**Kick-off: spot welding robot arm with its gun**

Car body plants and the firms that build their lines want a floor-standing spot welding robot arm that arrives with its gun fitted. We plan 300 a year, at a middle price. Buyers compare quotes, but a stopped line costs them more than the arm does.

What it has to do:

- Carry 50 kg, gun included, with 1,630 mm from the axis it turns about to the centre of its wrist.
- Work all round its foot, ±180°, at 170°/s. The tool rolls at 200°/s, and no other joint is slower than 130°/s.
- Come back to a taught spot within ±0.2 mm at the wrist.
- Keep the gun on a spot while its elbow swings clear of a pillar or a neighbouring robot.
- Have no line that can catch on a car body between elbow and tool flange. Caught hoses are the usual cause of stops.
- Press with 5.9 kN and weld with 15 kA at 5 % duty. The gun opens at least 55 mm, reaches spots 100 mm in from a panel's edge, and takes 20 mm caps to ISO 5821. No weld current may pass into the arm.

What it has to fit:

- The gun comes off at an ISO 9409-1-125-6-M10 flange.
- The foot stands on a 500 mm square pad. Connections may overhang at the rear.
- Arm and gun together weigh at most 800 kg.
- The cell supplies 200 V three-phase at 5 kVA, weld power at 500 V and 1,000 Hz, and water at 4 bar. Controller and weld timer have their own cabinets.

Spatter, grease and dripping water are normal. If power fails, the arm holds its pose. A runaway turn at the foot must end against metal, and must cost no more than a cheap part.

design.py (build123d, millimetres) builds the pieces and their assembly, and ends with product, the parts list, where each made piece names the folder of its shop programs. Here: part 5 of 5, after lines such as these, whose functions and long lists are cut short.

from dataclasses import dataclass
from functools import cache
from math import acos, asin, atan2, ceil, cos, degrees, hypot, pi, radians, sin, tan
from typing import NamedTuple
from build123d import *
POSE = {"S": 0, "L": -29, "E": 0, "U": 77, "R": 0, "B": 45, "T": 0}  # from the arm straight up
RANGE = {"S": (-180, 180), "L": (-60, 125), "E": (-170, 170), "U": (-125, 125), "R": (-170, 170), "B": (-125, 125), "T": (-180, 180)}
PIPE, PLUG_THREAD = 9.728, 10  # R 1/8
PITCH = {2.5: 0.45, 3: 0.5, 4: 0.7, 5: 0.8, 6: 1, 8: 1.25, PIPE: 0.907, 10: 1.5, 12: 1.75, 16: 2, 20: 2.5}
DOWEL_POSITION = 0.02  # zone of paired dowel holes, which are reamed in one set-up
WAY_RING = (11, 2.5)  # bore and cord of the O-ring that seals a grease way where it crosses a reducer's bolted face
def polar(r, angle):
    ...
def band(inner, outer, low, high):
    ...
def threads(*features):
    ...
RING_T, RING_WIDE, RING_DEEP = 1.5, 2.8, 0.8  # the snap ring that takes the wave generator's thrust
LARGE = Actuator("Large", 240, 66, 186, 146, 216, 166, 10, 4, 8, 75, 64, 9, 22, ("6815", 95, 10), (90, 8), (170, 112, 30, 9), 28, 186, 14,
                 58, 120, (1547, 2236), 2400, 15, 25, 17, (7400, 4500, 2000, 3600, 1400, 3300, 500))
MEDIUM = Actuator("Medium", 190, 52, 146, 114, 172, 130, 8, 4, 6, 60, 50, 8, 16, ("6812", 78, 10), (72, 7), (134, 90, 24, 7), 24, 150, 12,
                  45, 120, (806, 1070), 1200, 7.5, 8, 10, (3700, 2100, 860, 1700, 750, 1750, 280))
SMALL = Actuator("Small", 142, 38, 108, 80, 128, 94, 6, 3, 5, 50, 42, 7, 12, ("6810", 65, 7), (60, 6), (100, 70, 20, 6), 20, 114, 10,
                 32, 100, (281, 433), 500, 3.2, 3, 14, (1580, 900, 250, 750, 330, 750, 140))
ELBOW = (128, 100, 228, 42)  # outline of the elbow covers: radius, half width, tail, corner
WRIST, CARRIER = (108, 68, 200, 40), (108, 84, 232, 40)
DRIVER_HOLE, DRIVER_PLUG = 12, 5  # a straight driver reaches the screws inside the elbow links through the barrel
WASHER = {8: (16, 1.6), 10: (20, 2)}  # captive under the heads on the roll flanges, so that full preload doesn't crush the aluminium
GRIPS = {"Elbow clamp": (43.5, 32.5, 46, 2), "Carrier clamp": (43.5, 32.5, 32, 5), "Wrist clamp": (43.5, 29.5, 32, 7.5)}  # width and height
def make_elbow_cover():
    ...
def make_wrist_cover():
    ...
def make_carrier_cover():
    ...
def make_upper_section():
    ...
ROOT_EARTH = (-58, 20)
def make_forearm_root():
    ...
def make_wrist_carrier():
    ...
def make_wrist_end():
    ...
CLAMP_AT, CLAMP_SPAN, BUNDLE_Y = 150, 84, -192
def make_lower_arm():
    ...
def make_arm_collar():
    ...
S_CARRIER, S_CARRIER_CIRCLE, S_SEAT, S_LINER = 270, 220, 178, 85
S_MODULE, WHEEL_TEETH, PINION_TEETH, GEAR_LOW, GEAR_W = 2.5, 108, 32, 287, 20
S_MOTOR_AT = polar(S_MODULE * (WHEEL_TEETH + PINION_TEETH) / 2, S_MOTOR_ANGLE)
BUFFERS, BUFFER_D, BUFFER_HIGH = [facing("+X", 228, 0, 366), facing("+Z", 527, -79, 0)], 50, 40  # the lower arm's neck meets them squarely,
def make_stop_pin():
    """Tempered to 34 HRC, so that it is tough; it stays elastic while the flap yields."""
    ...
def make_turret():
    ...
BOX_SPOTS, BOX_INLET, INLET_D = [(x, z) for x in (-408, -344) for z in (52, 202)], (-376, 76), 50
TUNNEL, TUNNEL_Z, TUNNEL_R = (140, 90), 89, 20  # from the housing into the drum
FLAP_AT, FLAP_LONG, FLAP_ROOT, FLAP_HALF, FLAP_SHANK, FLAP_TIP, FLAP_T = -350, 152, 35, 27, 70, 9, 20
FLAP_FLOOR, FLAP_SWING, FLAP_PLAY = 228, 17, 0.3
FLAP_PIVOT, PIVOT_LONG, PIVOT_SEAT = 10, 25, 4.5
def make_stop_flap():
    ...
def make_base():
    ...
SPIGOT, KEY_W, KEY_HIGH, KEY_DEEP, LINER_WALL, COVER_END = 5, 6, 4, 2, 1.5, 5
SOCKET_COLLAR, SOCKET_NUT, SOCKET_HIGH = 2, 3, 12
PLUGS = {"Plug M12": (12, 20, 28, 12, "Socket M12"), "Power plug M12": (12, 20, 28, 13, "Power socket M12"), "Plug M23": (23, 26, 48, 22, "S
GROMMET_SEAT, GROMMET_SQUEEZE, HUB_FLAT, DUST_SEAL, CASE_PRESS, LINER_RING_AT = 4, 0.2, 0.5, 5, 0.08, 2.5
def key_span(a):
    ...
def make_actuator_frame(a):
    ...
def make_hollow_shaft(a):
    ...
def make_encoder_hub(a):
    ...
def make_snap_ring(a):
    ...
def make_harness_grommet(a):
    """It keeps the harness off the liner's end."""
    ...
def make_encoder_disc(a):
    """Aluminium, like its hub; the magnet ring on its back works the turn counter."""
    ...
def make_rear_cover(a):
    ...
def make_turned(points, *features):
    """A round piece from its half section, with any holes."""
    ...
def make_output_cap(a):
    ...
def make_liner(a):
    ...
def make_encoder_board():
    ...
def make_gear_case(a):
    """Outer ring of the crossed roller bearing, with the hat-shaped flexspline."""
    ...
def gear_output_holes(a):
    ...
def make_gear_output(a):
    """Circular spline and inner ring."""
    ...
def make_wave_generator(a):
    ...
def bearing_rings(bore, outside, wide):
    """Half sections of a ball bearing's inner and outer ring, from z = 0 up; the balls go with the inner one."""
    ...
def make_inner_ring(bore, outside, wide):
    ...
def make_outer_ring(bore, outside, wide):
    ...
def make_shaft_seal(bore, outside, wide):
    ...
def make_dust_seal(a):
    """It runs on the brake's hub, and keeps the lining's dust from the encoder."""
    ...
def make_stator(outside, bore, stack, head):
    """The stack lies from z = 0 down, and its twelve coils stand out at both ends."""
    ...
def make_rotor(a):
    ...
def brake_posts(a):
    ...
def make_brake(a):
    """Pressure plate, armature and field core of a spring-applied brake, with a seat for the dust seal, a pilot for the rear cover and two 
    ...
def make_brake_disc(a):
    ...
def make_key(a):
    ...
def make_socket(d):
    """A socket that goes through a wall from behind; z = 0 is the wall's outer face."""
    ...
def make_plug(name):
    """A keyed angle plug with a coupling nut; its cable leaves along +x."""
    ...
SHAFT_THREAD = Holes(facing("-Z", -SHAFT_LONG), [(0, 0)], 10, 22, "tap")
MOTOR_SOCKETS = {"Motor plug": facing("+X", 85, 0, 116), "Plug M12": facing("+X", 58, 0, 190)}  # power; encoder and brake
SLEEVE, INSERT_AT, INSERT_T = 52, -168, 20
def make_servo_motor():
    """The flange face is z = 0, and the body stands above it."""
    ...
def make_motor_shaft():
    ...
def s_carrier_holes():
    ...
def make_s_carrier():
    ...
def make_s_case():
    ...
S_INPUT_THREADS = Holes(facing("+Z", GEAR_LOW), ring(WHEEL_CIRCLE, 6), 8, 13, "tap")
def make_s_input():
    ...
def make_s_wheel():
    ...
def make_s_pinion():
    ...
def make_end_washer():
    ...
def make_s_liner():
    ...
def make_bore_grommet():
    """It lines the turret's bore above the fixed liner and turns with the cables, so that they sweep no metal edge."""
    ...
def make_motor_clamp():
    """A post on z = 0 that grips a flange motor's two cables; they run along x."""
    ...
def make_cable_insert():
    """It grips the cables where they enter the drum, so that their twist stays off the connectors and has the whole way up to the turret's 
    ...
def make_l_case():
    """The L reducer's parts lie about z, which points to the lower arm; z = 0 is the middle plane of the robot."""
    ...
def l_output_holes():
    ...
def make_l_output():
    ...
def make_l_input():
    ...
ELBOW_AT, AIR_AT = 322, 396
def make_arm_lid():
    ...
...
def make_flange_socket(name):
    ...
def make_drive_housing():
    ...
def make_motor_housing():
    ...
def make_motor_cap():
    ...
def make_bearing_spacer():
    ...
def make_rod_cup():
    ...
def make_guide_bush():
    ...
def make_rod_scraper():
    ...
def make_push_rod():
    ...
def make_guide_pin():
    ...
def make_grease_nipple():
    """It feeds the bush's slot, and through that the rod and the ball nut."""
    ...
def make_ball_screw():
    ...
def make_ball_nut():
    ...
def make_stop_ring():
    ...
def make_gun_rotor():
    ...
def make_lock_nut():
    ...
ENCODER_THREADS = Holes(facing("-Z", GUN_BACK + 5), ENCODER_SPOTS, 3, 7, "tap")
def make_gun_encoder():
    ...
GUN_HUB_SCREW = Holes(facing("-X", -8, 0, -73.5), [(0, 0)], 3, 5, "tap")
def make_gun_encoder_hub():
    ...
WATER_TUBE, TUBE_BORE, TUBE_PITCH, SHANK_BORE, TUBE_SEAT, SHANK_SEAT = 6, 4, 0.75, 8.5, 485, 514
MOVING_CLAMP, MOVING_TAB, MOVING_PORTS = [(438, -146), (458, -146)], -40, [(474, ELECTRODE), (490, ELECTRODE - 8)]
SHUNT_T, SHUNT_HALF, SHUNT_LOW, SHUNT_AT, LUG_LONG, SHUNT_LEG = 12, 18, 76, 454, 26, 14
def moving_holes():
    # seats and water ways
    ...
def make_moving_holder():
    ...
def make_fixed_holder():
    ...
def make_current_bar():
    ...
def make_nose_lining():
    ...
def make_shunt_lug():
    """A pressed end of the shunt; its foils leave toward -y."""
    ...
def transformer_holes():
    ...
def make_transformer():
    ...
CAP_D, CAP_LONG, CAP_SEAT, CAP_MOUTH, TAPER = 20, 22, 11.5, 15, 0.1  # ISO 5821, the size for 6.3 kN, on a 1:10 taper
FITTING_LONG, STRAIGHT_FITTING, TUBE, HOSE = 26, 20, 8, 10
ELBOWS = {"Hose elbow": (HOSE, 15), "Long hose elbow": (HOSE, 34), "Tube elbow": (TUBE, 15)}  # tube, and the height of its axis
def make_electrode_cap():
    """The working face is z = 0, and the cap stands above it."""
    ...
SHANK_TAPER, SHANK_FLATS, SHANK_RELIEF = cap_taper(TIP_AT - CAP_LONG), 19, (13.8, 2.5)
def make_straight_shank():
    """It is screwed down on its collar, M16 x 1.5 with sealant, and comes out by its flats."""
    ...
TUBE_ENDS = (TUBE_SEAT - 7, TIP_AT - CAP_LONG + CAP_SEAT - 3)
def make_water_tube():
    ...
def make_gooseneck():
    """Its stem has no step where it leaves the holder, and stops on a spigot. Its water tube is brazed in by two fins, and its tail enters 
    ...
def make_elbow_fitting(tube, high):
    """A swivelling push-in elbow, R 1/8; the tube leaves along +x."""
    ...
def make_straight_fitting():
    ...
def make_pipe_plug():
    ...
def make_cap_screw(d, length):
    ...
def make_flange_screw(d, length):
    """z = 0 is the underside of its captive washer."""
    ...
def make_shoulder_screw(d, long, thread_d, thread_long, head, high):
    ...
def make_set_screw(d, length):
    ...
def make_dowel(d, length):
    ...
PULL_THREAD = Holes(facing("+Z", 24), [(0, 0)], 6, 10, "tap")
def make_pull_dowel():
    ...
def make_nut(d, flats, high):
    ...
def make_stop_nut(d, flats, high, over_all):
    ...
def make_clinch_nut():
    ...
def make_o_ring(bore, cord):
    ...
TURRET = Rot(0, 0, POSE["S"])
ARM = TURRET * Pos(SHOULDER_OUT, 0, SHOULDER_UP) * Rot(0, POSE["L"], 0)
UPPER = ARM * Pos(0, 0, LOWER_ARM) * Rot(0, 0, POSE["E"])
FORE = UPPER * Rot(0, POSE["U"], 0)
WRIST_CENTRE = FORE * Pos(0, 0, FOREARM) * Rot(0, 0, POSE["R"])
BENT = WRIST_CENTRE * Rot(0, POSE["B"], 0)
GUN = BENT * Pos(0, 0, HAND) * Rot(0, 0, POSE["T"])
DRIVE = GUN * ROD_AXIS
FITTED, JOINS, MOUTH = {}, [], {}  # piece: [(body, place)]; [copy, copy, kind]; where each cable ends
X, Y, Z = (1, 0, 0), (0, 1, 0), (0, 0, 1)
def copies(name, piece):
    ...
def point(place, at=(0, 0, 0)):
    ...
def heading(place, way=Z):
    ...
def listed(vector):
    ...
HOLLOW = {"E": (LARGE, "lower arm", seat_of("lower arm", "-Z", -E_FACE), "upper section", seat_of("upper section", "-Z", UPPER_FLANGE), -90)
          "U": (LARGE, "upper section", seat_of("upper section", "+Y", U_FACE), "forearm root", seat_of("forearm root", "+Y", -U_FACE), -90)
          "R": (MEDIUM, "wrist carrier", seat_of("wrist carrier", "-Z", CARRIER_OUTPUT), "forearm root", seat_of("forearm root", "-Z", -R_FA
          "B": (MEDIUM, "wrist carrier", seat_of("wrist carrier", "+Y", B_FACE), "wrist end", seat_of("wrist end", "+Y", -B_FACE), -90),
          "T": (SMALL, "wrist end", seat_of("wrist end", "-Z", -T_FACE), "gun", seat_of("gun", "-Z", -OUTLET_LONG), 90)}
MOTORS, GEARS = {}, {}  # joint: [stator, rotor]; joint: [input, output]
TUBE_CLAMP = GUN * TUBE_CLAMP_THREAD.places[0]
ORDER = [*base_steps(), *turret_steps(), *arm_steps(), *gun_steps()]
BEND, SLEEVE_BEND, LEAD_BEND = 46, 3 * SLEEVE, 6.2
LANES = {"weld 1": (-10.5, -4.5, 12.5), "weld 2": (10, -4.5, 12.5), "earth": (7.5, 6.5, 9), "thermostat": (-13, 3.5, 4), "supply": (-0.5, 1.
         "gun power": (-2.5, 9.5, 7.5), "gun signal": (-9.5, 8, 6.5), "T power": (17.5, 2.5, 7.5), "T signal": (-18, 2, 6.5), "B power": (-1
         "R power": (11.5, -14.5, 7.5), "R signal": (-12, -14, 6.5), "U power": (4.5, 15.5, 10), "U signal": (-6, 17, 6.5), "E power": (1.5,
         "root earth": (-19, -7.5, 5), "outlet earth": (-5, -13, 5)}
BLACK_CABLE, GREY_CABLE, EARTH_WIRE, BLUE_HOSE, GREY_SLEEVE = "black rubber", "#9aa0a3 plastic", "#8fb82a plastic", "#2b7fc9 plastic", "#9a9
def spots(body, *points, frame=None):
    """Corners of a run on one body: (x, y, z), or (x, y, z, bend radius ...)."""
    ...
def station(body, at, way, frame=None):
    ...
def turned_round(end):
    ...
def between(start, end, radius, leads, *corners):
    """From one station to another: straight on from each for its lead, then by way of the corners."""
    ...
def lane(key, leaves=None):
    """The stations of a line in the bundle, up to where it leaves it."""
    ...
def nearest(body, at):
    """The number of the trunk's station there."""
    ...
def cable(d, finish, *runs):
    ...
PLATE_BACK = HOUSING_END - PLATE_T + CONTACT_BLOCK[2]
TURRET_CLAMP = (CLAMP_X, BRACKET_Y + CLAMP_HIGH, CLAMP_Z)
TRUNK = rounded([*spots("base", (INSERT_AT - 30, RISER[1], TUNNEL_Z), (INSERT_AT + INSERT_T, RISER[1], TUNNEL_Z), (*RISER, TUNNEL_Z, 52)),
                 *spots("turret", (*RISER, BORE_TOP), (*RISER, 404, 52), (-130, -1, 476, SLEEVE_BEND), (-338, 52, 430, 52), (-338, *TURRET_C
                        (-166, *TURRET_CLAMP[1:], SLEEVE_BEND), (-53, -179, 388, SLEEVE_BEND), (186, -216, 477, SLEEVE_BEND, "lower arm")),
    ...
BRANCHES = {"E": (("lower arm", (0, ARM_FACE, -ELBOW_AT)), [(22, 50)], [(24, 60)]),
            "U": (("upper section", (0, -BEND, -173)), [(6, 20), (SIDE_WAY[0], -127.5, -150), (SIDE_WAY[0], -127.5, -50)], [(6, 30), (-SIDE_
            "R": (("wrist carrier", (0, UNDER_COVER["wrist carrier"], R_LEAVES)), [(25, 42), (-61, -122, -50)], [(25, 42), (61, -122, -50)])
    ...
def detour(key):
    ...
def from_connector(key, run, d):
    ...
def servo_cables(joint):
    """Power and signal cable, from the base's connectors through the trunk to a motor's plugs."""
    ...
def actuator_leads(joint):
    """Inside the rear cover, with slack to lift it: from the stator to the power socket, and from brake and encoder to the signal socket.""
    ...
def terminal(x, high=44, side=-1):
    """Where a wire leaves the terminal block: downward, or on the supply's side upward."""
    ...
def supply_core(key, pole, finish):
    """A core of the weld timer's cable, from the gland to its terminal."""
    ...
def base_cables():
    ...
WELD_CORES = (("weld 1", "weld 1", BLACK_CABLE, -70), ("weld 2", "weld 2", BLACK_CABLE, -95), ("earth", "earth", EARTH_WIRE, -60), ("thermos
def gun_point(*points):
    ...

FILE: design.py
def weld_lines():
    """Weld power, earth, thermostat and cooling water, from the base to the transformer; and the earths of the two pieces that hold no motor."""
    cables = []
    for key, pole, finish, turn in WELD_CORES:
        run, d, start, (x, z) = lane(key), LANES[key][2], terminal(POLES[pole]), (a + b for a, b in zip(BOX_INLET, INLET_WAYS[key]))
        cables.append(cable(d, finish, between(start, run[0], 3 * d + 0.5, (3, 20), *spots("base", (x, start[1].Y, z), (x, turn, z)), *detour(key)), run))
    for key, port, side, corners in (("return", WATER_PORTS[0], -1, [(160, -90, -34)]), ("supply", WATER_PORTS[1], 1, [(130, -94, 30)])):
        run, clamp = lane(key, ("gun", (64, -116, -16))), spots("gun", *((side * TWIN_SPAN / 2, y, TWIN_AXIS) for y in (-34, 30)), frame=TUBE_CLAMP)
        cables.append(cable(TUBE, GREY_CABLE, between(station("base", (PLATE_BACK, *port), X), run[0], 30, (20, 20), *detour(key)), run,
                            between(run[-1], MOUTH[key], 30, (12, 30), *gun_point(*corners), *clamp)))
    root, outlet = lane("root earth", ("forearm root", (0, -94, 0))), lane("outlet earth", ("gun", (0, 0, -76)))
    return [*cables, cable(5, EARTH_WIRE, from_connector("root earth", root, 5), root, between(root[-1], MOUTH["root earth"], 16, (22, 30), *spots("forearm root", (ROOT_EARTH[0], -142, -28)))),
            cable(5, EARTH_WIRE, from_connector("outlet earth", outlet, 5), outlet, between(outlet[-1], MOUTH["outlet earth"], 16, (33.5, 0)))]


def gun_lines():
    """The hoses that cool diodes and electrodes in series, the shunt, and the leads inside the gun's motor."""
    def hose(start, end, leads, *corners):
        return cable(HOSE, BLUE_HOSE, between(turned_round(MOUTH[start]), MOUTH[end], 3 * HOSE + 2, leads, *corners))

    top, low, tail = MOVING_TAB + SHUNT_T / 2, SHUNT_LOW - SHUNT_T / 2, SHUNT_AT - LUG_LONG
    bend, (power, signal) = (low - top) / 2 - 1, (DRIVE * face.location for *_, face in GUN_SOCKETS)

    def lead(finish, socket, rise, r, angles, level, end):
        start = station("gun", (0, rise, -SOCKET_TAIL), (0, 0, -1), socket)
        return cable(2, finish, between(start, end, LEAD_BEND, (9, 8), *spots("gun", *((*polar(r, angle), level) for angle in angles), frame=DRIVE)))

    return [hose("coil in", "diode out", (56, 84)),
            hose("diode in", "moving out", (190, 36)),
            hose("moving in", "fixed out", (22, 50), *gun_point((-72, -66, 402), (30, -66, 410))),
            hose("fixed in", "arm out", (60, 22), *gun_point((252, 6, 540, 110), (252, 18, 430, 50))),
            *(cable(SHUNT_T, "copper", between(station("gun rod", (top, y, tail), (0, 0, -1)), station("gun", (low, y, tail), Z), bend, [bend + SHUNT_LEG] * 2))
              for y in (-SHUNT_T, 0, SHUNT_T)),
            lead("orange plastic", power, 7, 27, (190, 225), 83, station("gun", (*polar(30, 270), GUN_STACK_AT - GUN_STATOR[2] - GUN_STATOR[3]), Z, DRIVE)),
            lead(GREY_CABLE, signal, 3.5, 27, (20, -25), 79, station("gun", (*polar(19, -70), GUN_BACK + 26), (0, 0, -1), DRIVE))]


def sleeve(start, end):
    return cable(SLEEVE, GREY_SLEEVE, TRUNK[nearest(*start):nearest(*end) + 1])


# Supply rails, all from the controller and the weld timer, which stand in their own cabinets and hold the fuses:
#   200 V 3~, 5 kVA: eight servo channels, each by a screened power cable of its own with an earth core.
#     S, L: 4.4 kW, 32 A (80 A peak); 4 x 6 mm2, 15 mm; from the "base axes" connector (100 A) to 80 A plugs.
#     E, U: 2.4 kW, 14 A (24 A peak); 4 x 2.5 mm2, 10 mm; from the "upper axes" connector (18 poles of 40 A) to 30 A plugs.
#     R, B: 1.2 kW, 7 A (12 A); T: 0.5 kW, 3.5 A (7 A); gun: 1.5 kW, 6 A (9 A); 4 x 1 mm2, 7.5 mm; from the same connector to plugs of 16 A or more.
#   Each motor has a screened signal cable of four pairs (brake, 5 V, RS-485, battery) from the "signals" connector: 64 of its 108 poles.
#     24 V, 8 A: the seven spring-applied brakes, each on its own output; and the zone switch, with a safety input for each of its two codes.
#     5 V, 2 A: eight absolute encoders on RS-485.
#     3.6 V: the battery in the base keeps the turn counters of all seven axes counting without the controller. The gun finds its zero by closing.
#     An axis that has lost its count is set by a gauge pin: in the zero holes at S, in the zero notches at the others.
#   500 V 1000 Hz, 275 A at 5 % duty, 61 A thermal: from the weld timer through the four-hole gland and the terminal block, by two single cores of 35 mm2, to the transformer; they shed 4 W a metre.
#     The transformer's thermostat pair runs to two terminals of its own and on to the timer; the flow switch belongs to the cell's water panel.
#   Earth: each motor's cable has its core; connector plate and weld box each have a screw of their own; a 16 mm2 core earths the transformer and the gun's frame.
#     The forearm root and the cable outlet each have a core of their own from the "upper axes" connector; no wire joins gun and arm across the gun's insulation.
#   The two-channel stop circuit in the cabinet opens the drives' and the weld timer's contactors, and lets all brakes close.
#   A separate safety-rated position monitor in the controller's cabinet opens that circuit when E, U, R, B or T leaves its travel.
# Water, 4 l/min at 4 bar, in series: supply, through the transformer's block, fixed cap, moving cap, diodes, coil, return.
# Every line is gripped on both sides of each joint, so that no plug or fitting is pulled. Between two grips the lines, all of robot grade for 360 degrees of twist a metre,
# lie loose and greased, and draw length from the bends: 0.95 m at S (0.5 m for the cables of its turret's motors), 0.83 m at E, 0.43 m at U, 0.56 m at R and 0.36 m at B.
# At T they slide through the outlet's windows, and are gripped on the gun: the weld lines and tubes after 0.7 m, the gun motor's cables after 0.5 m.
# The hollow joints leave the weld cores bends of only 3.5 diameters, so the harness is a wearing part, and is renewed at each overhaul.
CABLES = [*base_cables(), *(line for joint in BRANCHES for line in servo_cables(joint)), *(line for joint in HOLLOW for line in actuator_leads(joint)), *weld_lines(), *gun_lines(),
          *(supply_core(*core[:3]) for core in WELD_CORES),
          sleeve(("turret", (-36, -7, 420)), ("turret", (-280, 29, 440))), sleeve(("turret", TURRET_CLAMP), ("lower arm", (0, BUNDLE_Y, 60 - ELBOW_AT)))]


# ---------------------------------------------------------------- parts list
BLUE, BLACK = "#1f6fc4 paint", "#17171c paint"
IRON, DUCTILE, CAST_ALLOY, ALLOY = "cast iron", "ductile iron", "aluminium A356", "aluminium 6061-T6"
SHEET, PLATE, SHAFT_STEEL, GEAR_STEEL = "steel DC01", "mild steel S235", "alloy steel 42CrMo4", "case-hardening steel 16MnCr5"
LAMINATE, COPPER = "phenolic laminate", "copper"
MADE = {"Base": (IRON, BLUE), "Turret": (DUCTILE, BLUE), "Lower arm": (DUCTILE, BLUE),
        **dict.fromkeys(("Upper section", "Forearm root", "Wrist carrier", "Wrist end", "Elbow cover", "Carrier cover", "Wrist cover"), (CAST_ALLOY, BLUE)), "Arm collar": (ALLOY, BLUE),
        **dict.fromkeys(("Weld box", "Box end", "Box lid"), (SHEET, BLUE)),
        "Stop flap": ("structural steel S355", "blackened steel"), "Stop pin": (SHAFT_STEEL, "blackened steel"), "End washer": (SHAFT_STEEL, "steel"),
        **dict.fromkeys(("Elbow bridge", "Carrier bridge", "Wrist bridge"), (PLATE, "zinc steel")),
        **dict.fromkeys(("Connector plate", "Cable bracket", "Motor guard", "Zone vane", "Arm lid", "Lid bar"), (PLATE, BLUE)),
        "S liner": (PLATE, "blackened steel"), "S wheel": (GEAR_STEEL, "steel"), "S pinion": (GEAR_STEEL, "steel"),
        **{f"{a.name} {name}": made for a in (LARGE, MEDIUM, SMALL) for name, made in
           {"actuator frame": (ALLOY, "aluminium"), "hollow shaft": (SHAFT_STEEL, "steel"), "encoder hub": (ALLOY, "aluminium"), "output cap": (ALLOY, "aluminium"),
            "rear cover": (ALLOY, "aluminium"), "liner": (ALLOY, "dark grey anodised aluminium")}.items()},
        "Encoder board": ("FR4", "green plastic"), "Cable outlet": (ALLOY, "#1a4f8f paint"),
        "Gun adapter": ("steel C45", "#4a4226 paint"), "Bracket base": (ALLOY, BLACK), "Side plate": (ALLOY, BLACK), "Dowel keeper": ("stainless steel 304", "stainless steel"),
        **dict.fromkeys(("Insulating plate", "Nose lining"), (LAMINATE, "#c9c3b4 plastic")), **dict.fromkeys(("Insulating bush", "Dowel bush", "Bolt sleeve", "Rod cup"), (LAMINATE, "#6b4226 plastic")),
        "Gun frame": (CAST_ALLOY, "aluminium"), **dict.fromkeys(("Drive housing", "Motor housing", "Motor cap", "Bearing spacer"), (ALLOY, "aluminium")),
        "Guide bush": ("phosphor bronze", "bronze"), "Push rod": (SHAFT_STEEL, "chrome"), "Guide pin": (SHAFT_STEEL, "blackened steel"),
        **dict.fromkeys(("Moving holder", "Fixed holder"), ("brass C360", "brass")), "Current bar": (COPPER, "copper")}


def bought(name, finish, material, grams, *tapped):
    return {"bought": name, "finish": finish, "material": material, "grams": grams, **({"threads": list(tapped)} if tapped else {})}


def thread(male, d, pitch, start, end, face=Plane.XY):
    return {"male": male, "d": d, "pitch": pitch, "from": listed(face.offset(start).origin), "to": listed(face.offset(end).origin)}


def weighed(points, density=7.8):
    """Grams of a round piece, by Guldin's rule."""
    return round(abs(sum((p[0] + q[0]) * (p[0] * q[1] - q[0] * p[1]) for p, q in zip(points, points[1:] + points[:1]))) * pi / 3 * density / 1000)


def actuator_units(a):
    gear = f"strain wave gear set with crossed roller bearing, hat type, hollow, size {a.gear_size}, ratio {a.ratio}, greased for life"
    motor, brake = f"frameless servo motor 200 V {a.watts} W {a.motor_torque:g} N m, {a.stator[0]} mm", f"spring-applied brake 24 V {a.brake_torque} N m"
    bearing, (inner, outer) = f"ball bearing {a.bearing[0]}-2Z/C3, {a.shaft} x {a.bearing[1]} x {a.bearing[2]}", bearing_rings(a.shaft, *a.bearing[1:])
    case, output, wave, stator, rotor, magnet, disc = a.grams
    units = {"gear case": bought(gear, "steel", "steel", case), "gear output": bought(gear, "steel", "steel", output, *threads(*gear_output_holes(a))),
             "wave generator": bought(gear, "steel", "steel", wave),
             "stator": bought(motor, "copper", "steel", stator), "rotor": bought(motor, "dark grey paint", "steel", rotor),
             "brake": bought(brake, "zinc steel", "steel", magnet, *threads(brake_posts(a))), "brake disc": bought(brake, "dark grey paint", "steel", disc),
             "bearing outer ring": bought(bearing, "steel", "steel", weighed(outer)), "bearing inner ring": bought(bearing, "steel", "steel", weighed(inner)),
             "shaft seal": bought(f"rotary shaft seal {a.shaft} x {a.seal[0]} x {a.seal[1]}, FKM", "black rubber", "rubber FKM", a.shaft // 6),
             "key": bought(f"parallel key DIN 6885 A {KEY_W} x {KEY_HIGH} x {abs(key_span(a)[0] - key_span(a)[1]):g}", "steel", "steel", 9),
             "dust seal": bought(f"dry-running lip seal {a.shaft + 10} x {a.shaft + 20} x {DUST_SEAL}, PTFE", "white plastic", "PTFE", a.shaft // 10),
             "encoder disc": bought(f"reflective absolute code disc on aluminium, {a.shaft + 4} x {a.shaft + 24}, with a two-pole magnet ring", "chrome", "aluminium", a.shaft // 5),
             "snap ring": {**bought(f"snap ring (circlip) for a {a.shaft} mm shaft, {RING_WIDE} x {RING_T}", "blackened steel", "spring steel", a.shaft // 10), "flexible": True},
             "harness grommet": bought(f"split cable grommet {a.liner + 2.5} x {a.liner - 3}", "black rubber", "rubber NBR", a.liner // 4)}
    return {f"{a.name} {name}": unit for name, unit in units.items()}


S_RATIO, S_TORQUE, L_RATIO, L_TORQUE, SERVO_TORQUE = 34.86, (1960, 4900), 162, (3724, 9310), 28  # N m rated, and at starts and stops
S_REDUCER = f"hollow cycloidal reducer {S_TORQUE[0]} N m, ratio {S_RATIO}, with main bearings and their seal"
L_REDUCER = f"cycloidal reducer {L_TORQUE[0]} N m, ratio {L_RATIO}, with main bearings and their seal"
SERVO, GUN_MOTOR = f"AC servo motor 200 V 4.4 kW {SERVO_TORQUE} N m, to 4000 rpm, with oil seal, 24 V brake of 43 N m and absolute encoder", "frameless servo motor 200 V 1.5 kW 3.6 N m, 82 mm"
BALL_SCREW, GUN_ENCODER, THRUST_BEARING = f"ball screw {SCREW_D} x {SCREW_LEAD} with machined end and nut", "hollow-shaft absolute encoder 5 V, 50 mm", "angular contact ball bearing 7203 B, 17 x 40 x 12, matched back to back with light preload"
PIPE_END = thread(True, PIPE, PITCH[PIPE], 0, -6)
PLUG_KINDS = {"Plug M12": ("M12, 8 poles, 30 V 2 A, shielded", "black plastic", "PA6", 22), "Power plug M12": ("M12, K-coded, 3 poles and earth, 630 V 16 A", "black plastic", "PA6", 28),
              "Plug M23": ("M23, 3 poles and earth, 630 V 30 A", "black plastic", "zinc", 130), "Motor plug": ("MIL-DTL-5015 size 32-17, 4 poles, 700 V 80 A, with cable clamp", "nickel", "aluminium", 330)}
PLUG_PITCH = {**dict.fromkeys(PLUGS, 1), "Motor plug": 1.411}  # 2-18 UNS
BOUGHT = {"S reducer carrier": bought(S_REDUCER, "steel", "steel", 29000, *threads(*s_carrier_holes())), "S reducer case": bought(S_REDUCER, "#7d3b42 paint", "steel", 25500),
          "S reducer input": bought(S_REDUCER, "steel", "steel", 2400, *threads(S_INPUT_THREADS)),
          "L reducer case": bought(L_REDUCER, "steel", "steel", 12300), "L reducer output": bought(L_REDUCER, "steel", "steel", 30000, *threads(*l_output_holes())),
          "L reducer input": bought(L_REDUCER, "steel", "steel", 1300),
          "Servo motor": bought(SERVO, BLACK, "steel", 19000, *(thread(True, PLUGS[name][0], PLUG_PITCH[name], SOCKET_NUT, SOCKET_HIGH, face) for name, face in MOTOR_SOCKETS.items())),
          "Servo motor shaft": bought(SERVO, "steel", "steel", 6500, *threads(SHAFT_THREAD)),
          "S seal": bought(f"rotary shaft seal {S_LINER} x {S_LINER + 20} x 13, NBR", "black rubber", "rubber NBR", 30),
          **{name: unit for a in (LARGE, MEDIUM, SMALL) for name, unit in actuator_units(a).items()},
          **{name: bought(f"keyed angle plug {kind}", finish, material, grams, thread(False, PLUGS[name][0], PLUG_PITCH[name], SOCKET_NUT + 1, SOCKET_HIGH)) for name, (kind, finish, material, grams) in PLUG_KINDS.items()},
          **{socket: bought(f"keyed rear-mount socket {PLUG_KINDS[name][0]}", "nickel", "brass", d * d // 12, thread(True, d, 1, 0, SOCKET_HIGH)) for name, (d, *_, socket) in PLUGS.items() if socket},
          **{name.replace("Plug", "Flange socket"): bought(f"keyed square-flange socket {PLUG_KINDS[name][0]}", "nickel", "brass", side * side // 14, thread(True, PLUGS[name][0], 1, SOCKET_STAND, SOCKET_STAND + SOCKET_HIGH))
             for name, (side, *_) in FLANGE_SOCKETS.items()},
          **{f"Socket nut M{d}": bought(f"lock nut M{d} x 1", "nickel", "brass", round(d * d / 85), thread(False, d, 1, 0, SOCKET_NUT)) for d in (12, 23)},
          **{f"Connector {key}": bought(f"heavy-duty bulkhead connector, size 24 B, with two locking levers, {inserts}", "grey paint", "aluminium", 480) for key, inserts in
             zip(CONNECTORS, ("6 poles and earth, 690 V 100 A", "six modules of 3 poles, and earth, 690 V 40 A", "108 poles, 250 V 10 A, with screen clamps"))},
          "Water port": bought("bulkhead push-in union M16 x 1 for 8 mm tube", "nickel", "brass", 35, thread(True, 16, 1, 0, -12)),
          "Battery": bought("encoder backup battery pack 3.6 V 8 Ah, lithium thionyl chloride, with fuse", "white plastic", "ABS", 75),
          "Terminal block": bought("terminal block, three poles of 35 mm2 and two of 2.5 mm2, 800 V 125 A, finger-safe", "grey plastic", "PA6", 260),
          "Gland": bought(f"cable gland M{GLAND} x 1.5 with a four-hole sealing insert, 2 x 12.5, 9 and 4 mm", "nickel", "brass", 150, thread(True, GLAND, 1.5, 0, -GLAND_THREAD)),
          "Gland nut": bought(f"lock nut M{GLAND} x 1.5", "nickel", "brass", 24, thread(False, GLAND, 1.5, 0, 5)),
          "Earth lug": bought("ring lug M5 for 10 mm2, tinned", "copper", "copper", 3),
          "Inlet grommet": bought(f"sealing grommet {INLET_D} with four holes", "black rubber", "rubber NBR", 30),
          "Lid gasket": bought(f"self-adhesive closed-cell sealing strip {GASKET_W} x {GASKET_T}", "black rubber", "foam", 5),
          **{name: bought(f"split cable entry grommet {WINDOW_W} x {OUTLET_LONG - OUTLET_FLOOR}, {kind}", "black rubber", "rubber NBR", 28) for name, kind in zip(WINDOW_WAYS, ("two holes", "one oblong hole"))},
          **{name: bought(f"split harness clamp with rubber lining, {wide} x {high}", "black plastic", "PA6", 24) for name, (wide, high, *_) in GRIPS.items()},
          "Blanking plug": bought(f"blanking plug for a {DRIVER_HOLE} mm hole", "#1f6fc4 plastic", "rubber NBR", 1),
          "Bore grommet": bought(f"split edge grommet for a bore of {S_LINER + 3} mm", "black rubber", "rubber NBR", 18),
          "Motor cable clamp": bought("split stand-off cable clamp with rubber lining, for 15 and 8 mm", "black plastic", "PA6", 32),
          "Tube clamp": bought(f"twin clamp for two tubes of {TUBE} mm", "black plastic", "PA6", 18), "Gun line clamp": bought("twin clamp for cables of 7.5 and 6.5 mm", "black plastic", "PA6", 18),
          "Clamp wrap": bought(f"rubber cable wrap, 2 mm thick and {WRAP_LONG} wide", "black rubber", "rubber NBR", 26),
          "Pivot screw": bought(f"shoulder screw ISO 7379 {FLAP_PIVOT} x {PIVOT_LONG}, M8, 12.9", "blackened steel", "steel", 29, thread(True, 8, PITCH[8], -PIVOT_LONG, -PIVOT_LONG - 13)),
          **{f"Flange screw M{d} x {length}": bought(f"socket head cap screw M{d} x {length}, 10.9, with captive washer, ISO 10644", "blackened steel", "steel", d * d * (length + 30) // 150,
                                                    thread(True, d, PITCH[d], WASHER[d][1] - length + 2 * d + 12, WASHER[d][1] - length)) for d, length in ((8, 45), (10, 55), (10, 70))},
          "Cable insert": bought("split cable entry plate {} x {} with five holes".format(*TUNNEL), "black rubber", "rubber NBR", 240),
          "Zone switch": bought("transponder-coded safety switch 24 V, 20 mm range, with an output for each of two codes", "#a8706c plastic", "PBT", 50),
          **{f"Zone tag {zone}": bought(f"passive transponder tag {TAG_D} x {TAG_T} for mounting on steel, code {zone}", "#1f6fc4 plastic", "PBT", 4) for zone in "AB"},
          "Buffer": bought(f"solid polyurethane crash buffer {BUFFER_D} x {BUFFER_HIGH}, 95 Shore A, on a steel foot with M12 stud", "black rubber", "TPU", 140, thread(True, 12, PITCH[12], 0, -12)),
          "Bundle clamp": bought(f"harness clamp for {WRAP_D} mm", "#c9c9cf plastic", "PA6", 130), "Conduit elbow": bought(f"flanged 90 degree conduit elbow for {SLEEVE} mm", "aluminium", "aluminium", 260),
          "Breather": bought("pressure equalising vent M16 x 1.5", "#1a4f8f plastic", "PA6", 8, thread(True, 16, 1.5, 0, -8)),
          "Pipe plug": bought("hexagon socket pipe plug R 1/8", "brass", "brass", 4, thread(True, PIPE, PITCH[PIPE], 0, -7)),
          **{name: bought(f"push-in elbow R 1/8 for {tube} mm tube, {high} high", "black plastic", "PBT", high + 3, PIPE_END) for name, (tube, high) in ELBOWS.items()},
          "Straight fitting": bought("push-in fitting R 1/8 for 10 mm tube", "black plastic", "PBT", 14, PIPE_END),
          "Ball screw": bought(BALL_SCREW, "steel", "steel", 420, thread(True, JOURNAL, 1, 76, 90)),
          "Ball nut": bought(BALL_SCREW, "steel", "steel", 150, thread(True, 22, 1, ROD_BACK, ROD_BACK + 12)),
          "Stop ring": bought(f"polyurethane buffer ring {SCREW_D} x {NUT_D} x {NUT_BACK + STROKE[0] - SCREW_COLLAR}, 95 Shore A", "black rubber", "TPU", 3),
          "Lock nut": bought("bearing lock nut KM3, M17 x 1", "steel", "steel", 13, thread(False, JOURNAL, 1, 85, 90)),
          "Thrust bearing outer ring": bought(THRUST_BEARING, "steel", "steel", 33), "Thrust bearing inner ring": bought(THRUST_BEARING, "steel", "steel", 32),
          "Gun stator": bought(GUN_MOTOR, "copper", "steel", 1150), "Gun rotor": bought(GUN_MOTOR, "dark grey paint", "steel", 480),
          "Gun encoder": bought(GUN_ENCODER, "black plastic", "aluminium", 70, *threads(ENCODER_THREADS)), "Gun encoder hub": bought(GUN_ENCODER, "steel", "steel", 18, *threads(GUN_HUB_SCREW)),
          "Transformer": bought("water-cooled 1000 Hz welding transformer with rectifier, thermostat and cord grip, 500 V, 15 kA", "#b9bcc4 paint", "copper", 14500, *threads(*transformer_holes())),
          "Shunt lug": bought(f"pressed end of a copper foil shunt {2 * SHUNT_HALF} x {SHUNT_T}", "copper", "copper", 125),
          "Gooseneck": bought(f"bent electrode shank for {CAP_D} mm caps, class 3 copper alloy, with water tube", "copper", "copper", 560),
          "Straight shank": bought(f"straight electrode shank for {CAP_D} mm caps, M16 x 1.5, class 3 copper alloy", "copper", "copper", 120, thread(True, 16, 1.5, SHANK_SEAT - SHANK_RELIEF[1], SHANK_SEAT - 14)),
          "Water tube": bought(f"electrode water tube {WATER_TUBE} x 1, threaded M{WATER_TUBE} x {TUBE_PITCH}", "brass", "brass", 12, thread(True, WATER_TUBE, TUBE_PITCH, TUBE_SEAT, TUBE_ENDS[0])),
          "Electrode cap": bought(f"electrode cap ISO 5821, {CAP_D} x {CAP_LONG}, chromium copper", "copper", "copper", 40),
          "Rod scraper": bought(f"metal-cased rod scraper {ROD_D} x {SCRAPER[0]} x {SCRAPER[1]}/{SCRAPER[2]}, FKM", "black rubber", "rubber FKM", 6),
          "Grease nipple": bought("grease nipple DIN 71412 A M6", "zinc steel", "steel", 3, thread(True, 6, PITCH[6], 0, -5)),
          "Shoulder screw": bought(f"shoulder screw ISO 7379 {NOSE_HOLE} x {SHOULDER_LONG}, M12, 12.9", "blackened steel", "steel", 150, thread(True, 12, PITCH[12], -SHOULDER_LONG, -SHOULDER_LONG - SHOULDER_THREAD)),
          "Pull dowel": bought("pull dowel ISO 8735 10 x 24", "steel", "steel", 12, *threads(PULL_THREAD)),
          "Nut M8": {"bought": "ISO7040 M8"}, "Nut M12": {"bought": "ISO4032 M12"}, "Washer M12": {"bought": "ISO7089 M12"}, "Clinch nut M4": {"bought": "CLINCH M4"}, "Washer M10": {"bought": "ISO7089 M10"}}
STANDARDS = {"Screw": "ISO4762", "Set screw": "ISO4026", "Dowel": "ISO2338", "O-ring": "ORING"}
PIECES = {**{name: {"folder": name.lower().replace(" ", "_"), "material": material, "finish": finish} for name, (material, finish) in MADE.items()}, **BOUGHT,
          **{name: {"bought": standard + name[len(kind):].replace(" x ", "x")} for name in FITTED for kind, standard in STANDARDS.items() if name.startswith(kind) and " x " in name}}
PIECES["Guide pin"]["threads"] = [thread(True, 5, PITCH[5], -1.3, -PIN_THREAD)]
PIECES["Push rod"]["threads"] = [thread(False, 22, 1, ROD_BACK, ROD_BACK + 14), *threads(*ROD_PIN_HOLES)]
PIECES["Moving holder"]["threads"] = threads(moving_holes()["shank seat"])

def dowel_pattern(seat, *groups):
    """Reamed holes whose dowels go in together. The datums are a point on the seating face, and the first two holes."""
    axes = [listed(point(place, (0, 0, -holes.depth / 2))) for holes in groups for place in holes.places]
    return {"general": "ISO 2768-mK", "datums": [list(seat), *axes[:2]], "features": [{"at": at, "size": "H7", "position": DOWEL_POSITION} for at in axes]}


TOLERANCES = {"Gun adapter": dowel_pattern((0, 0, ADAPTER_T), adapter_holes()["gun dowels"]),
              "Bracket base": dowel_pattern((0, 0, 0), bracket_base_holes()["dowel bushes"], bracket_base_holes()["plate dowels"]),
              "Side plate": dowel_pattern((BRACKET_BACK, PLATE_HIGH - CHEEK_T / 2, CHEEK_T / 2), side_plate_holes()["end dowels"])}


def inside_mouth(key):
    _, at, way = MOUTH[key]
    return listed(at + way * 4)


# ---------------------------------------------------------------- motion
def hinge(name, parent, child, place, way=Z):
    limits = {"range": [end - POSE[name] for end in RANGE[name]]} if name in RANGE else {}
    return {"name": name, "type": "hinge", "on": parent, "moves": child, "at": listed(place.position), "axis": listed(heading(place, way)), **limits}


AXES = {"S": ("base", "turret", TURRET, Z), "L": ("turret", "lower arm", ARM, Y), "E": ("lower arm", "upper section", UPPER, Z), "U": ("upper section", "forearm root", FORE, Y),
        "R": ("forearm root", "wrist carrier", WRIST_CENTRE, Z), "B": ("wrist carrier", "wrist end", BENT, Y), "T": ("wrist end", "gun", GUN, Z)}
JOINTS = [*(hinge(name, *axis) for name, axis in AXES.items()),
          {"name": "gun", "type": "slide", "on": "gun", "moves": "gun rod", "at": listed(point(DRIVE, (0, 0, GUIDE_END))), "axis": listed(heading(DRIVE)), "range": list(STROKE)},
          {**hinge("flap", "base", "flap", Pos(FLAP_AT, 0, FLAP_FLOOR)), "range": [-FLAP_SWING, FLAP_SWING]},
          hinge("S input", "turret", "S input", TURRET * Pos(0, 0, GEAR_LOW)), hinge("S rotor", "turret", "S rotor", TURRET * Pos(*S_MOTOR_AT, GEAR_LOW)),
          hinge("L rotor", "turret", "L rotor", ARM, Y), hinge("gun rotor", "gun", "gun rotor", DRIVE * Pos(0, 0, THRUST_AT)),
          *(hinge(f"{joint} rotor", body, f"{joint} rotor", at) for joint, (_, body, at, *_) in HOLLOW.items())]
# With the flexspline fixed, a strain wave gear turns its input ratio + 1 times, the same way as its output.
RATIOS = {"L": L_RATIO, **{joint: (a.ratio + 1) * (-1 if joint == "R" else 1) * round(heading(at).dot(heading(*AXES[joint][2:]))) for joint, (a, _, at, *_) in HOLLOW.items()}, "gun": -360 / SCREW_LEAD}
# The S reducer's case turns and its carrier stands, so its input runs against the turret.
COUPLES = [{"follows": "S input", "drive": "S", "ratio": -S_RATIO, "between": GEARS["S"], "unit": True},
           {"follows": "S rotor", "drive": "S input", "ratio": -WHEEL_TEETH / PINION_TEETH, "between": GEARS["S pinion"]},
           *({"follows": f"{joint} rotor", "drive": joint, "ratio": ratio, "between": GEARS[joint], "unit": True} for joint, ratio in RATIOS.items())]
EFFICIENCY, OVERLOAD = 0.75, 2.5
SPEED = {"S": 170, "L": 130, "E": 130, "U": 130, "R": 130, "B": 130, "T": 200, "gun": 250}  # degrees (mm) a second


def rating(motor, ratio, limits):
    """Continuous and peak N m at the joint: what the motor gives through the gear, as far as the gear bears it."""
    return [min(int(motor * ratio * EFFICIENCY * times), limit) for times, limit in zip((1, OVERLOAD), limits)]


RATINGS = {"S": rating(SERVO_TORQUE, S_RATIO * WHEEL_TEETH / PINION_TEETH, S_TORQUE), "L": rating(SERVO_TORQUE, L_RATIO, L_TORQUE),
           **{joint: rating(a.motor_torque, a.ratio + 1, a.gear_torque) for joint, (a, *_) in HOLLOW.items()}, "gun": (3000, 5900)}  # N at the gun
DRIVES = [{"joint": joint, "by": MOTORS[joint], "rated": rated, "peak": peak, "speed": SPEED[joint], "brake": joint != "gun"} for joint, (rated, peak) in RATINGS.items()]
OPEN, SHUT = ({"move": {"gun": end}, "seconds": 0.35} for end in STROKE)
SHOW = [{"move": {"S": -30, "L": 34, "E": 25, "U": -12, "R": -30, "B": 12, "T": 40, "gun": STROKE[0]}, "seconds": 1.1}, SHUT, OPEN,
        {"move": {"S": 10, "L": 52, "E": -35, "U": -22, "R": 45, "B": 30, "T": -60}, "seconds": 1.2}, SHUT, OPEN,
        {"move": {"S": 35, "L": 30, "E": 10, "U": 5, "R": 0, "B": -25, "T": 120}, "seconds": 1.3}, SHUT, OPEN,
        {"move": dict.fromkeys([*AXES, "gun"], 0), "seconds": 1}]
BODIES = {body: [] for body in ["base", *(joint["moves"] for joint in JOINTS)]}
for piece_name, fitted in FITTED.items():
    for number, (carrier, _) in enumerate(fitted, 1):
        BODIES[carrier].append(f"{piece_name}-{number}")


if __name__ == "__main__":
    assembly = Compound(children=[
        *copies("Base", make_base()),  # Base
        *copies("Connector plate", make_connector_plate()),  # Connector plate
        *copies("Weld box", make_weld_box()),  # Weld box
        *copies("Box end", make_box_end()),  # Box end
        *copies("S liner", make_s_liner()),  # S liner
        *copies("Box lid", make_box_lid()),  # Box lid
        *copies("Stop flap", make_stop_flap()),  # Stop flap
        *copies("Lid bar", make_lid_bar()),  # Lid bar
        *copies("Turret", make_turret()),  # Turret
        *copies("Stop pin", make_stop_pin()),  # Stop pin
        *copies("End washer", make_end_washer()),  # End washer
        *copies("S wheel", make_s_wheel()),  # S wheel
        *copies("S pinion", make_s_pinion()),  # S pinion
        *copies("Motor guard", make_motor_guard()),  # Motor guard
        *copies("Zone vane", make_zone_vane()),  # Zone vane
        *copies("Cable bracket", make_cable_bracket()),  # Cable bracket
        *copies("Lower arm", make_lower_arm()),  # Lower arm
        *copies("Upper section", make_upper_section()),  # Upper section
        *copies("Forearm root", make_forearm_root()),  # Forearm root
        *copies("Wrist carrier", make_wrist_carrier()),  # Wrist carrier
        *copies("Wrist end", make_wrist_end()),  # Wrist end
        *copies("Large actuator frame", make_actuator_frame(LARGE)),  # Large actuator frame
        *copies("Large hollow shaft", make_hollow_shaft(LARGE)),  # Large hollow shaft
        *copies("Large encoder hub", make_encoder_hub(LARGE)),  # Large encoder hub
        *copies("Large output cap", make_output_cap(LARGE)),  # Large output cap
        *copies("Large rear cover", make_rear_cover(LARGE)),  # Large rear cover
        *copies("Encoder board", make_encoder_board()),  # Encoder board
        *copies("Large liner", make_liner(LARGE)),  # Large liner
        *copies("Arm collar", make_arm_collar()),  # Arm collar
        *copies("Medium actuator frame", make_actuator_frame(MEDIUM)),  # Medium actuator frame
        *copies("Medium hollow shaft", make_hollow_shaft(MEDIUM)),  # Medium hollow shaft
        *copies("Medium encoder hub", make_encoder_hub(MEDIUM)),  # Medium encoder hub
        *copies("Medium output cap", make_output_cap(MEDIUM)),  # Medium output cap
        *copies("Medium rear cover", make_rear_cover(MEDIUM)),  # Medium rear cover
        *copies("Medium liner", make_liner(MEDIUM)),  # Medium liner
        *copies("Small actuator frame", make_actuator_frame(SMALL)),  # Small actuator frame
        *copies("Small hollow shaft", make_hollow_shaft(SMALL)),  # Small hollow shaft
        *copies("Small encoder hub", make_encoder_hub(SMALL)),  # Small encoder hub
        *copies("Small output cap", make_output_cap(SMALL)),  # Small output cap
        *copies("Small rear cover", make_rear_cover(SMALL)),  # Small rear cover
        *copies("Small liner", make_liner(SMALL)),  # Small liner
        *copies("Cable outlet", make_cable_outlet()),  # Cable outlet
        *copies("Arm lid", make_arm_lid()),  # Arm lid
        *copies("Elbow bridge", make_bridge(ELBOW)),  # Elbow bridge
        *copies("Carrier bridge", make_bridge(CARRIER)),  # Carrier bridge
        *copies("Wrist bridge", make_bridge(WRIST)),  # Wrist bridge
        *copies("Elbow cover", make_elbow_cover()),  # Elbow cover
        *copies("Carrier cover", make_carrier_cover()),  # Carrier cover
        *copies("Wrist cover", make_wrist_cover()),  # Wrist cover
        *copies("Gun frame", make_gun_frame()),  # Gun frame
        *copies("Moving holder", make_moving_holder()),  # Moving holder
        *copies("Fixed holder", make_fixed_holder()),  # Fixed holder
        *copies("Drive housing", make_drive_housing()),  # Drive housing
        *copies("Push rod", make_push_rod()),  # Push rod
        *copies("Motor housing", make_motor_housing()),  # Motor housing
        *copies("Motor cap", make_motor_cap()),  # Motor cap
        *copies("Bearing spacer", make_bearing_spacer()),  # Bearing spacer
        *copies("Guide bush", make_guide_bush()),  # Guide bush
        *copies("Guide pin", make_guide_pin()),  # Guide pin
        *copies("Rod cup", make_rod_cup()),  # Rod cup
        *copies("Straight shank", make_straight_shank()),  # Straight shank
        *copies("Bolt sleeve", make_bolt_sleeve()),  # Bolt sleeve
        *copies("Nose lining", make_nose_lining()),  # Nose lining
        *copies("Current bar", make_current_bar()),  # Current bar
        *copies("Bracket base", make_bracket_base()),  # Bracket base
        *copies("Insulating bush", make_insulating_bush()),  # Insulating bush
        *copies("Dowel bush", make_dowel_bush()),  # Dowel bush
        *copies("Side plate", make_side_plate()),  # Side plate
        *copies("Gun adapter", make_gun_adapter()),  # Gun adapter
        *copies("Insulating plate", make_insulating_plate()),  # Insulating plate
        *copies("Dowel keeper", make_dowel_keeper()),  # Dowel keeper
        *copies("Connector base axes", make_connector()),  # Connector base axes
        *copies("Connector upper axes", make_connector()),  # Connector upper axes
        *copies("Connector signals", make_connector()),  # Connector signals
        *copies("Water port", make_hex_fitting(16, 12, 18, 8)),  # Water port
        *copies("Battery", make_battery()),  # Battery
        *copies("Earth lug", make_earth_lug()),  # Earth lug
        *copies("Clinch nut M4", make_clinch_nut()),  # Clinch nut M4
        *copies("Inlet grommet", make_inlet_grommet()),  # Inlet grommet
        *copies("Terminal block", make_terminal_block()),  # Terminal block
        *copies("Gland", make_gland()),  # Gland
        *copies("Gland nut", make_nut(GLAND, GLAND_FLATS, 5)),  # Gland nut
        *copies("Lid gasket", make_lid_gasket()),  # Lid gasket
        *copies("Zone switch", make_zone_switch()),  # Zone switch
        *copies("Pivot screw", make_shoulder_screw(FLAP_PIVOT, PIVOT_LONG, 8, 13, 16, 7)),  # Pivot screw
        *copies("Zone tag A", make_zone_tag()),  # Zone tag A
        *copies("Zone tag B", make_zone_tag()),  # Zone tag B
        *copies("Bore grommet", make_bore_grommet()),  # Bore grommet
        *copies("Motor cable clamp", make_motor_clamp()),  # Motor cable clamp
        *copies("Clamp wrap", make_clamp_wrap()),  # Clamp wrap
        *copies("Cable insert", make_cable_insert()),  # Cable insert
        *copies("S reducer carrier", make_s_carrier()),  # S reducer carrier
        *copies("S reducer case", make_s_case()),  # S reducer case
        *copies("S reducer input", make_s_input()),  # S reducer input
        *copies("S seal", make_shaft_seal(S_LINER, S_LINER + 20, 13)),  # S seal
        *copies("Servo motor", make_servo_motor()),  # Servo motor
        *copies("Servo motor shaft", make_motor_shaft()),  # Servo motor shaft
        *copies("Plug M12", make_plug("Plug M12")),  # Plug M12
        *copies("Motor plug", make_plug("Motor plug")),  # Motor plug
        *copies("Plug M23", make_plug("Plug M23")),  # Plug M23
        *copies("Power plug M12", make_plug("Power plug M12")),  # Power plug M12
        *copies("L reducer case", make_l_case()),  # L reducer case
        *copies("L reducer output", make_l_output()),  # L reducer output
        *copies("L reducer input", make_l_input()),  # L reducer input
        *copies("Pipe plug", make_pipe_plug()),  # Pipe plug
        *copies("Buffer", make_buffer()),  # Buffer
        *copies("Bundle clamp", make_bundle_clamp()),  # Bundle clamp
        *copies("Nut M8", make_stop_nut(8, 13, 6.8, 9.2)),  # Nut M8
        *copies("Large stator", make_stator(*LARGE.stator)),  # Large stator
        *copies("Large rotor", make_rotor(LARGE)),  # Large rotor
        *copies("Large bearing outer ring", make_outer_ring(LARGE.shaft, *LARGE.bearing[1:])),  # Large bearing outer ring
        *copies("Large bearing inner ring", make_inner_ring(LARGE.shaft, *LARGE.bearing[1:])),  # Large bearing inner ring
        *copies("Large gear case", make_gear_case(LARGE)),  # Large gear case
        *copies("Large gear output", make_gear_output(LARGE)),  # Large gear output
        *copies("Large wave generator", make_wave_generator(LARGE)),  # Large wave generator
        *copies("Large shaft seal", make_shaft_seal(LARGE.shaft, *LARGE.seal)),  # Large shaft seal
        *copies("Large dust seal", make_dust_seal(LARGE)),  # Large dust seal
        *copies("Large key", make_key(LARGE)),  # Large key
        *copies("Large brake", make_brake(LARGE)),  # Large brake
        *copies("Large brake disc", make_brake_disc(LARGE)),  # Large brake disc
        *copies("Large snap ring", make_snap_ring(LARGE)),  # Large snap ring
        *copies("Large encoder disc", make_encoder_disc(LARGE)),  # Large encoder disc
        *copies("Socket M12", make_socket(12)),  # Socket M12
        *copies("Power socket M12", make_socket(12)),  # Power socket M12
        *copies("Socket M23", make_socket(23)),  # Socket M23
        *copies("Socket nut M12", make_nut(12, 15, SOCKET_NUT)),  # Socket nut M12
        *copies("Socket nut M23", make_nut(23, 27, SOCKET_NUT)),  # Socket nut M23
        *copies("Large harness grommet", make_harness_grommet(LARGE)),  # Large harness grommet
        *copies("Medium stator", make_stator(*MEDIUM.stator)),  # Medium stator
        *copies("Medium rotor", make_rotor(MEDIUM)),  # Medium rotor
        *copies("Medium bearing outer ring", make_outer_ring(MEDIUM.shaft, *MEDIUM.bearing[1:])),  # Medium bearing outer ring
        *copies("Medium bearing inner ring", make_inner_ring(MEDIUM.shaft, *MEDIUM.bearing[1:])),  # Medium bearing inner ring
        *copies("Medium gear case", make_gear_case(MEDIUM)),  # Medium gear case
        *copies("Medium gear output", make_gear_output(MEDIUM)),  # Medium gear output
        *copies("Medium wave generator", make_wave_generator(MEDIUM)),  # Medium wave generator
        *copies("Medium shaft seal", make_shaft_seal(MEDIUM.shaft, *MEDIUM.seal)),  # Medium shaft seal
        *copies("Medium dust seal", make_dust_seal(MEDIUM)),  # Medium dust seal
        *copies("Medium key", make_key(MEDIUM)),  # Medium key
        *copies("Medium brake", make_brake(MEDIUM)),  # Medium brake
        *copies("Medium brake disc", make_brake_disc(MEDIUM)),  # Medium brake disc
        *copies("Medium snap ring", make_snap_ring(MEDIUM)),  # Medium snap ring
        *copies("Medium encoder disc", make_encoder_disc(MEDIUM)),  # Medium encoder disc
        *copies("Medium harness grommet", make_harness_grommet(MEDIUM)),  # Medium harness grommet
        *copies("Small stator", make_stator(*SMALL.stator)),  # Small stator
        *copies("Small rotor", make_rotor(SMALL)),  # Small rotor
        *copies("Small bearing outer ring", make_outer_ring(SMALL.shaft, *SMALL.bearing[1:])),  # Small bearing outer ring
        *copies("Small bearing inner ring", make_inner_ring(SMALL.shaft, *SMALL.bearing[1:])),  # Small bearing inner ring
        *copies("Small gear case", make_gear_case(SMALL)),  # Small gear case
        *copies("Small gear output", make_gear_output(SMALL)),  # Small gear output
        *copies("Small wave generator", make_wave_generator(SMALL)),  # Small wave generator
        *copies("Small shaft seal", make_shaft_seal(SMALL.shaft, *SMALL.seal)),  # Small shaft seal
        *copies("Small dust seal", make_dust_seal(SMALL)),  # Small dust seal
        *copies("Small key", make_key(SMALL)),  # Small key
        *copies("Small brake", make_brake(SMALL)),  # Small brake
        *copies("Small brake disc", make_brake_disc(SMALL)),  # Small brake disc
        *copies("Small snap ring", make_snap_ring(SMALL)),  # Small snap ring
        *copies("Small encoder disc", make_encoder_disc(SMALL)),  # Small encoder disc
        *copies("Small harness grommet", make_harness_grommet(SMALL)),  # Small harness grommet
        *copies("Conduit elbow", make_conduit_elbow()),  # Conduit elbow
        *copies("Elbow clamp", make_harness_clamp(*GRIPS["Elbow clamp"])),  # Elbow clamp
        *copies("Carrier clamp", make_harness_clamp(*GRIPS["Carrier clamp"])),  # Carrier clamp
        *copies("Tube clamp", make_twin_clamp(TUBE, TUBE)),  # Tube clamp
        *copies("Gun line clamp", make_twin_clamp(LANES["gun power"][2], LANES["gun signal"][2])),  # Gun line clamp
        *copies("Flange socket M23", make_flange_socket("Plug M23")),  # Flange socket M23
        *copies("Flange socket M12", make_flange_socket("Plug M12")),  # Flange socket M12
        *copies("Wrist clamp", make_harness_clamp(*GRIPS["Wrist clamp"])),  # Wrist clamp
        *copies("Gun line grommet", make_window_grommet(*WINDOW_WAYS["Gun line grommet"][1:])),  # Gun line grommet
        *copies("Weld line grommet", make_window_grommet(*WINDOW_WAYS["Weld line grommet"][1:])),  # Weld line grommet
        *copies("Breather", make_hex_fitting(16, 8, 14, 0)),  # Breather
        *copies("Blanking plug", make_turned(band(0, DRIVER_HOLE + GROMMET_SQUEEZE, 0, DRIVER_PLUG))),  # Blanking plug
        *copies("Ball screw", make_ball_screw()),  # Ball screw
        *copies("Ball nut", make_ball_nut()),  # Ball nut
        *copies("Stop ring", make_stop_ring()),  # Stop ring
        *copies("Thrust bearing outer ring", make_outer_ring(*THRUST)),  # Thrust bearing outer ring
        *copies("Thrust bearing inner ring", make_inner_ring(*THRUST)),  # Thrust bearing inner ring
        *copies("Gun stator", make_stator(*GUN_STATOR)),  # Gun stator
        *copies("Gun rotor", make_gun_rotor()),  # Gun rotor
        *copies("Lock nut", make_lock_nut()),  # Lock nut
        *copies("Gun encoder", make_gun_encoder()),  # Gun encoder
        *copies("Gun encoder hub", make_gun_encoder_hub()),  # Gun encoder hub
        *copies("Gooseneck", make_gooseneck()),  # Gooseneck
        *copies("Electrode cap", make_electrode_cap()),  # Electrode cap
        *copies("Water tube", make_water_tube()),  # Water tube
        *copies("Hose elbow", make_elbow_fitting(*ELBOWS["Hose elbow"])),  # Hose elbow
        *copies("Long hose elbow", make_elbow_fitting(*ELBOWS["Long hose elbow"])),  # Long hose elbow
        *copies("Shunt lug", make_shunt_lug()),  # Shunt lug
        *copies("Transformer", make_transformer()),  # Transformer
        *copies("Straight fitting", make_straight_fitting()),  # Straight fitting
        *copies("Tube elbow", make_elbow_fitting(*ELBOWS["Tube elbow"])),  # Tube elbow
        *copies("Washer M10", make_turned(band(10.5, 20, 0, 2))),  # Washer M10
        *copies("Rod scraper", make_rod_scraper()),  # Rod scraper
        *copies("Grease nipple", make_grease_nipple()),  # Grease nipple
        *copies("Washer M12", make_turned(band(13, 24, 0, 2.5))),  # Washer M12
        *copies("Nut M12", make_nut(12, 18, 10.8)),  # Nut M12
        *copies("Shoulder screw", make_shoulder_screw(NOSE_HOLE, SHOULDER_LONG, 12, SHOULDER_THREAD, 24, 11)),  # Shoulder screw
        *copies("Pull dowel", make_pull_dowel()),  # Pull dowel
        *copies("Flange screw M8 x 45", make_flange_screw(8, 45)),  # Flange screw M8 x 45
        *copies("Flange screw M10 x 55", make_flange_screw(10, 55)),  # Flange screw M10 x 55
        *copies("Flange screw M10 x 70", make_flange_screw(10, 70)),  # Flange screw M10 x 70
        *copies("Dowel 3 x 8", make_dowel(3, 8)),  # Dowel 3 x 8
        *copies("Dowel 5 x 10", make_dowel(5, 10)),  # Dowel 5 x 10
        *copies("Dowel 6 x 12", make_dowel(6, 12)),  # Dowel 6 x 12
        *copies("Dowel 6 x 16", make_dowel(6, 16)),  # Dowel 6 x 16
        *copies("Dowel 8 x 16", make_dowel(8, 16)),  # Dowel 8 x 16
        *copies("Dowel 10 x 20", make_dowel(10, 20)),  # Dowel 10 x 20
        *copies("Dowel 10 x 32", make_dowel(10, 32)),  # Dowel 10 x 32
        *copies("Dowel 12 x 24", make_dowel(12, 24)),  # Dowel 12 x 24
        *copies("O-ring 11 x 2.5", make_o_ring(*WAY_RING)),  # O-ring 11 x 2.5
        *copies("O-ring 24 x 2.5", make_o_ring(24, 2.5)),  # O-ring 24 x 2.5
        *copies("O-ring 40 x 1.5", make_o_ring(40, 1.5)),  # O-ring 40 x 1.5
        *copies("O-ring 48 x 1.5", make_o_ring(48, 1.5)),  # O-ring 48 x 1.5
        *copies("O-ring 62 x 1.5", make_o_ring(62, 1.5)),  # O-ring 62 x 1.5
        *copies("O-ring 81.5 x 1.5", make_o_ring(81.5, 1.5)),  # O-ring 81.5 x 1.5
        *copies("O-ring 82.5 x 1.5", make_o_ring(82.5, 1.5)),  # O-ring 82.5 x 1.5
        *copies("O-ring 105.5 x 1.5", make_o_ring(105.5, 1.5)),  # O-ring 105.5 x 1.5
        *copies("O-ring 115.5 x 1.5", make_o_ring(115.5, 1.5)),  # O-ring 115.5 x 1.5
        *copies("O-ring 143.5 x 1.5", make_o_ring(143.5, 1.5)),  # O-ring 143.5 x 1.5
        *copies("O-ring 147.5 x 1.5", make_o_ring(147.5, 1.5)),  # O-ring 147.5 x 1.5
        *copies("O-ring 183.5 x 1.5", make_o_ring(183.5, 1.5)),  # O-ring 183.5 x 1.5
        *copies("O-ring 246 x 2.5", make_o_ring(246, 2.5)),  # O-ring 246 x 2.5
        *copies("O-ring 306 x 2.5", make_o_ring(306, 2.5)),  # O-ring 306 x 2.5
        *copies("Screw M2.5 x 6", make_cap_screw(2.5, 6)),  # Screw M2.5 x 6
        *copies("Screw M3 x 8", make_cap_screw(3, 8)),  # Screw M3 x 8
        *copies("Screw M3 x 10", make_cap_screw(3, 10)),  # Screw M3 x 10
        *copies("Screw M3 x 12", make_cap_screw(3, 12)),  # Screw M3 x 12
        *copies("Screw M3 x 45", make_cap_screw(3, 45)),  # Screw M3 x 45
        *copies("Screw M4 x 8", make_cap_screw(4, 8)),  # Screw M4 x 8
        *copies("Screw M4 x 10", make_cap_screw(4, 10)),  # Screw M4 x 10
        *copies("Screw M4 x 12", make_cap_screw(4, 12)),  # Screw M4 x 12
        *copies("Screw M4 x 16", make_cap_screw(4, 16)),  # Screw M4 x 16
        *copies("Screw M4 x 20", make_cap_screw(4, 20)),  # Screw M4 x 20
        *copies("Screw M4 x 45", make_cap_screw(4, 45)),  # Screw M4 x 45
        *copies("Screw M4 x 50", make_cap_screw(4, 50)),  # Screw M4 x 50
        *copies("Screw M5 x 6", make_cap_screw(5, 6)),  # Screw M5 x 6
        *copies("Screw M5 x 8", make_cap_screw(5, 8)),  # Screw M5 x 8
        *copies("Screw M5 x 10", make_cap_screw(5, 10)),  # Screw M5 x 10
        *copies("Screw M5 x 12", make_cap_screw(5, 12)),  # Screw M5 x 12
        *copies("Screw M5 x 16", make_cap_screw(5, 16)),  # Screw M5 x 16
        *copies("Screw M5 x 20", make_cap_screw(5, 20)),  # Screw M5 x 20
        *copies("Screw M5 x 100", make_cap_screw(5, 100)),  # Screw M5 x 100
        *copies("Screw M6 x 12", make_cap_screw(6, 12)),  # Screw M6 x 12
        *copies("Screw M6 x 16", make_cap_screw(6, 16)),  # Screw M6 x 16
        *copies("Screw M6 x 20", make_cap_screw(6, 20)),  # Screw M6 x 20
        *copies("Screw M6 x 35", make_cap_screw(6, 35)),  # Screw M6 x 35
        *copies("Screw M6 x 40", make_cap_screw(6, 40)),  # Screw M6 x 40
        *copies("Screw M6 x 45", make_cap_screw(6, 45)),  # Screw M6 x 45
        *copies("Screw M6 x 70", make_cap_screw(6, 70)),  # Screw M6 x 70
        *copies("Screw M8 x 16", make_cap_screw(8, 16)),  # Screw M8 x 16
        *copies("Screw M8 x 20", make_cap_screw(8, 20)),  # Screw M8 x 20
        *copies("Screw M8 x 25", make_cap_screw(8, 25)),  # Screw M8 x 25
        *copies("Screw M8 x 30", make_cap_screw(8, 30)),  # Screw M8 x 30
        *copies("Screw M8 x 35", make_cap_screw(8, 35)),  # Screw M8 x 35
        *copies("Screw M8 x 45", make_cap_screw(8, 45)),  # Screw M8 x 45
        *copies("Screw M8 x 60", make_cap_screw(8, 60)),  # Screw M8 x 60
        *copies("Screw M10 x 25", make_cap_screw(10, 25)),  # Screw M10 x 25
        *copies("Screw M10 x 30", make_cap_screw(10, 30)),  # Screw M10 x 30
        *copies("Screw M10 x 35", make_cap_screw(10, 35)),  # Screw M10 x 35
        *copies("Screw M10 x 50", make_cap_screw(10, 50)),  # Screw M10 x 50
        *copies("Screw M10 x 55", make_cap_screw(10, 55)),  # Screw M10 x 55
        *copies("Screw M10 x 75", make_cap_screw(10, 75)),  # Screw M10 x 75
        *copies("Screw M12 x 35", make_cap_screw(12, 35)),  # Screw M12 x 35
        *copies("Screw M12 x 40", make_cap_screw(12, 40)),  # Screw M12 x 40
        *copies("Screw M12 x 45", make_cap_screw(12, 45)),  # Screw M12 x 45
        *copies("Screw M16 x 50", make_cap_screw(16, 50)),  # Screw M16 x 50
        *copies("Set screw M3 x 4", make_set_screw(3, 4)),  # Set screw M3 x 4
        *copies("Set screw M8 x 12", make_set_screw(8, 12)),  # Set screw M8 x 12
    ])
    product = {"name": "Seven-axis spot welding robot with servo gun", "yearly": 300,
               "pieces": PIECES, "bodies": BODIES, "joins": JOINS, "tolerances": TOLERANCES,
               "joints": JOINTS, "couples": COUPLES, "drives": DRIVES,
               "stops": [{"joint": "gun", "at": STROKE[0], "between": ["Ball nut-1", "Stop ring-1"]}, {"joint": "gun", "at": STROKE[1], "between": ["Electrode cap-2", "Electrode cap-1"]},
                         *({"joint": "flap", "at": side * FLAP_SWING, "between": ["Stop flap-1", "Base-1"]} for side in (-1, 1))],
               "followers": [{"joint": "flap", "between": ["Stop flap-1", "Stop pin-1"], "pushed": True}],
               "cables": CABLES, "order": ORDER, "show": SHOW,
               "tools": [{"on": "Cable outlet-1", "at": listed(GUN.position), "payload_kg": 50}],
               "stands": False, "mounted": ["Base-1"],
               "spec": {"grams": 685000,
                        "volts": 200, "watts": 5000, "mates": [["Cable outlet-1", "PCD 125"]],
                        "loads": [{"joint": "gun", "newtons": RATINGS["gun"][1]}],
                        "flows": [{"of": "water", "bar": 4, "bore": TUBE_BORE, "in": inside_mouth(f"{holder} in"), "out": inside_mouth(f"{holder} out")} for holder in ("moving", "fixed")]}}
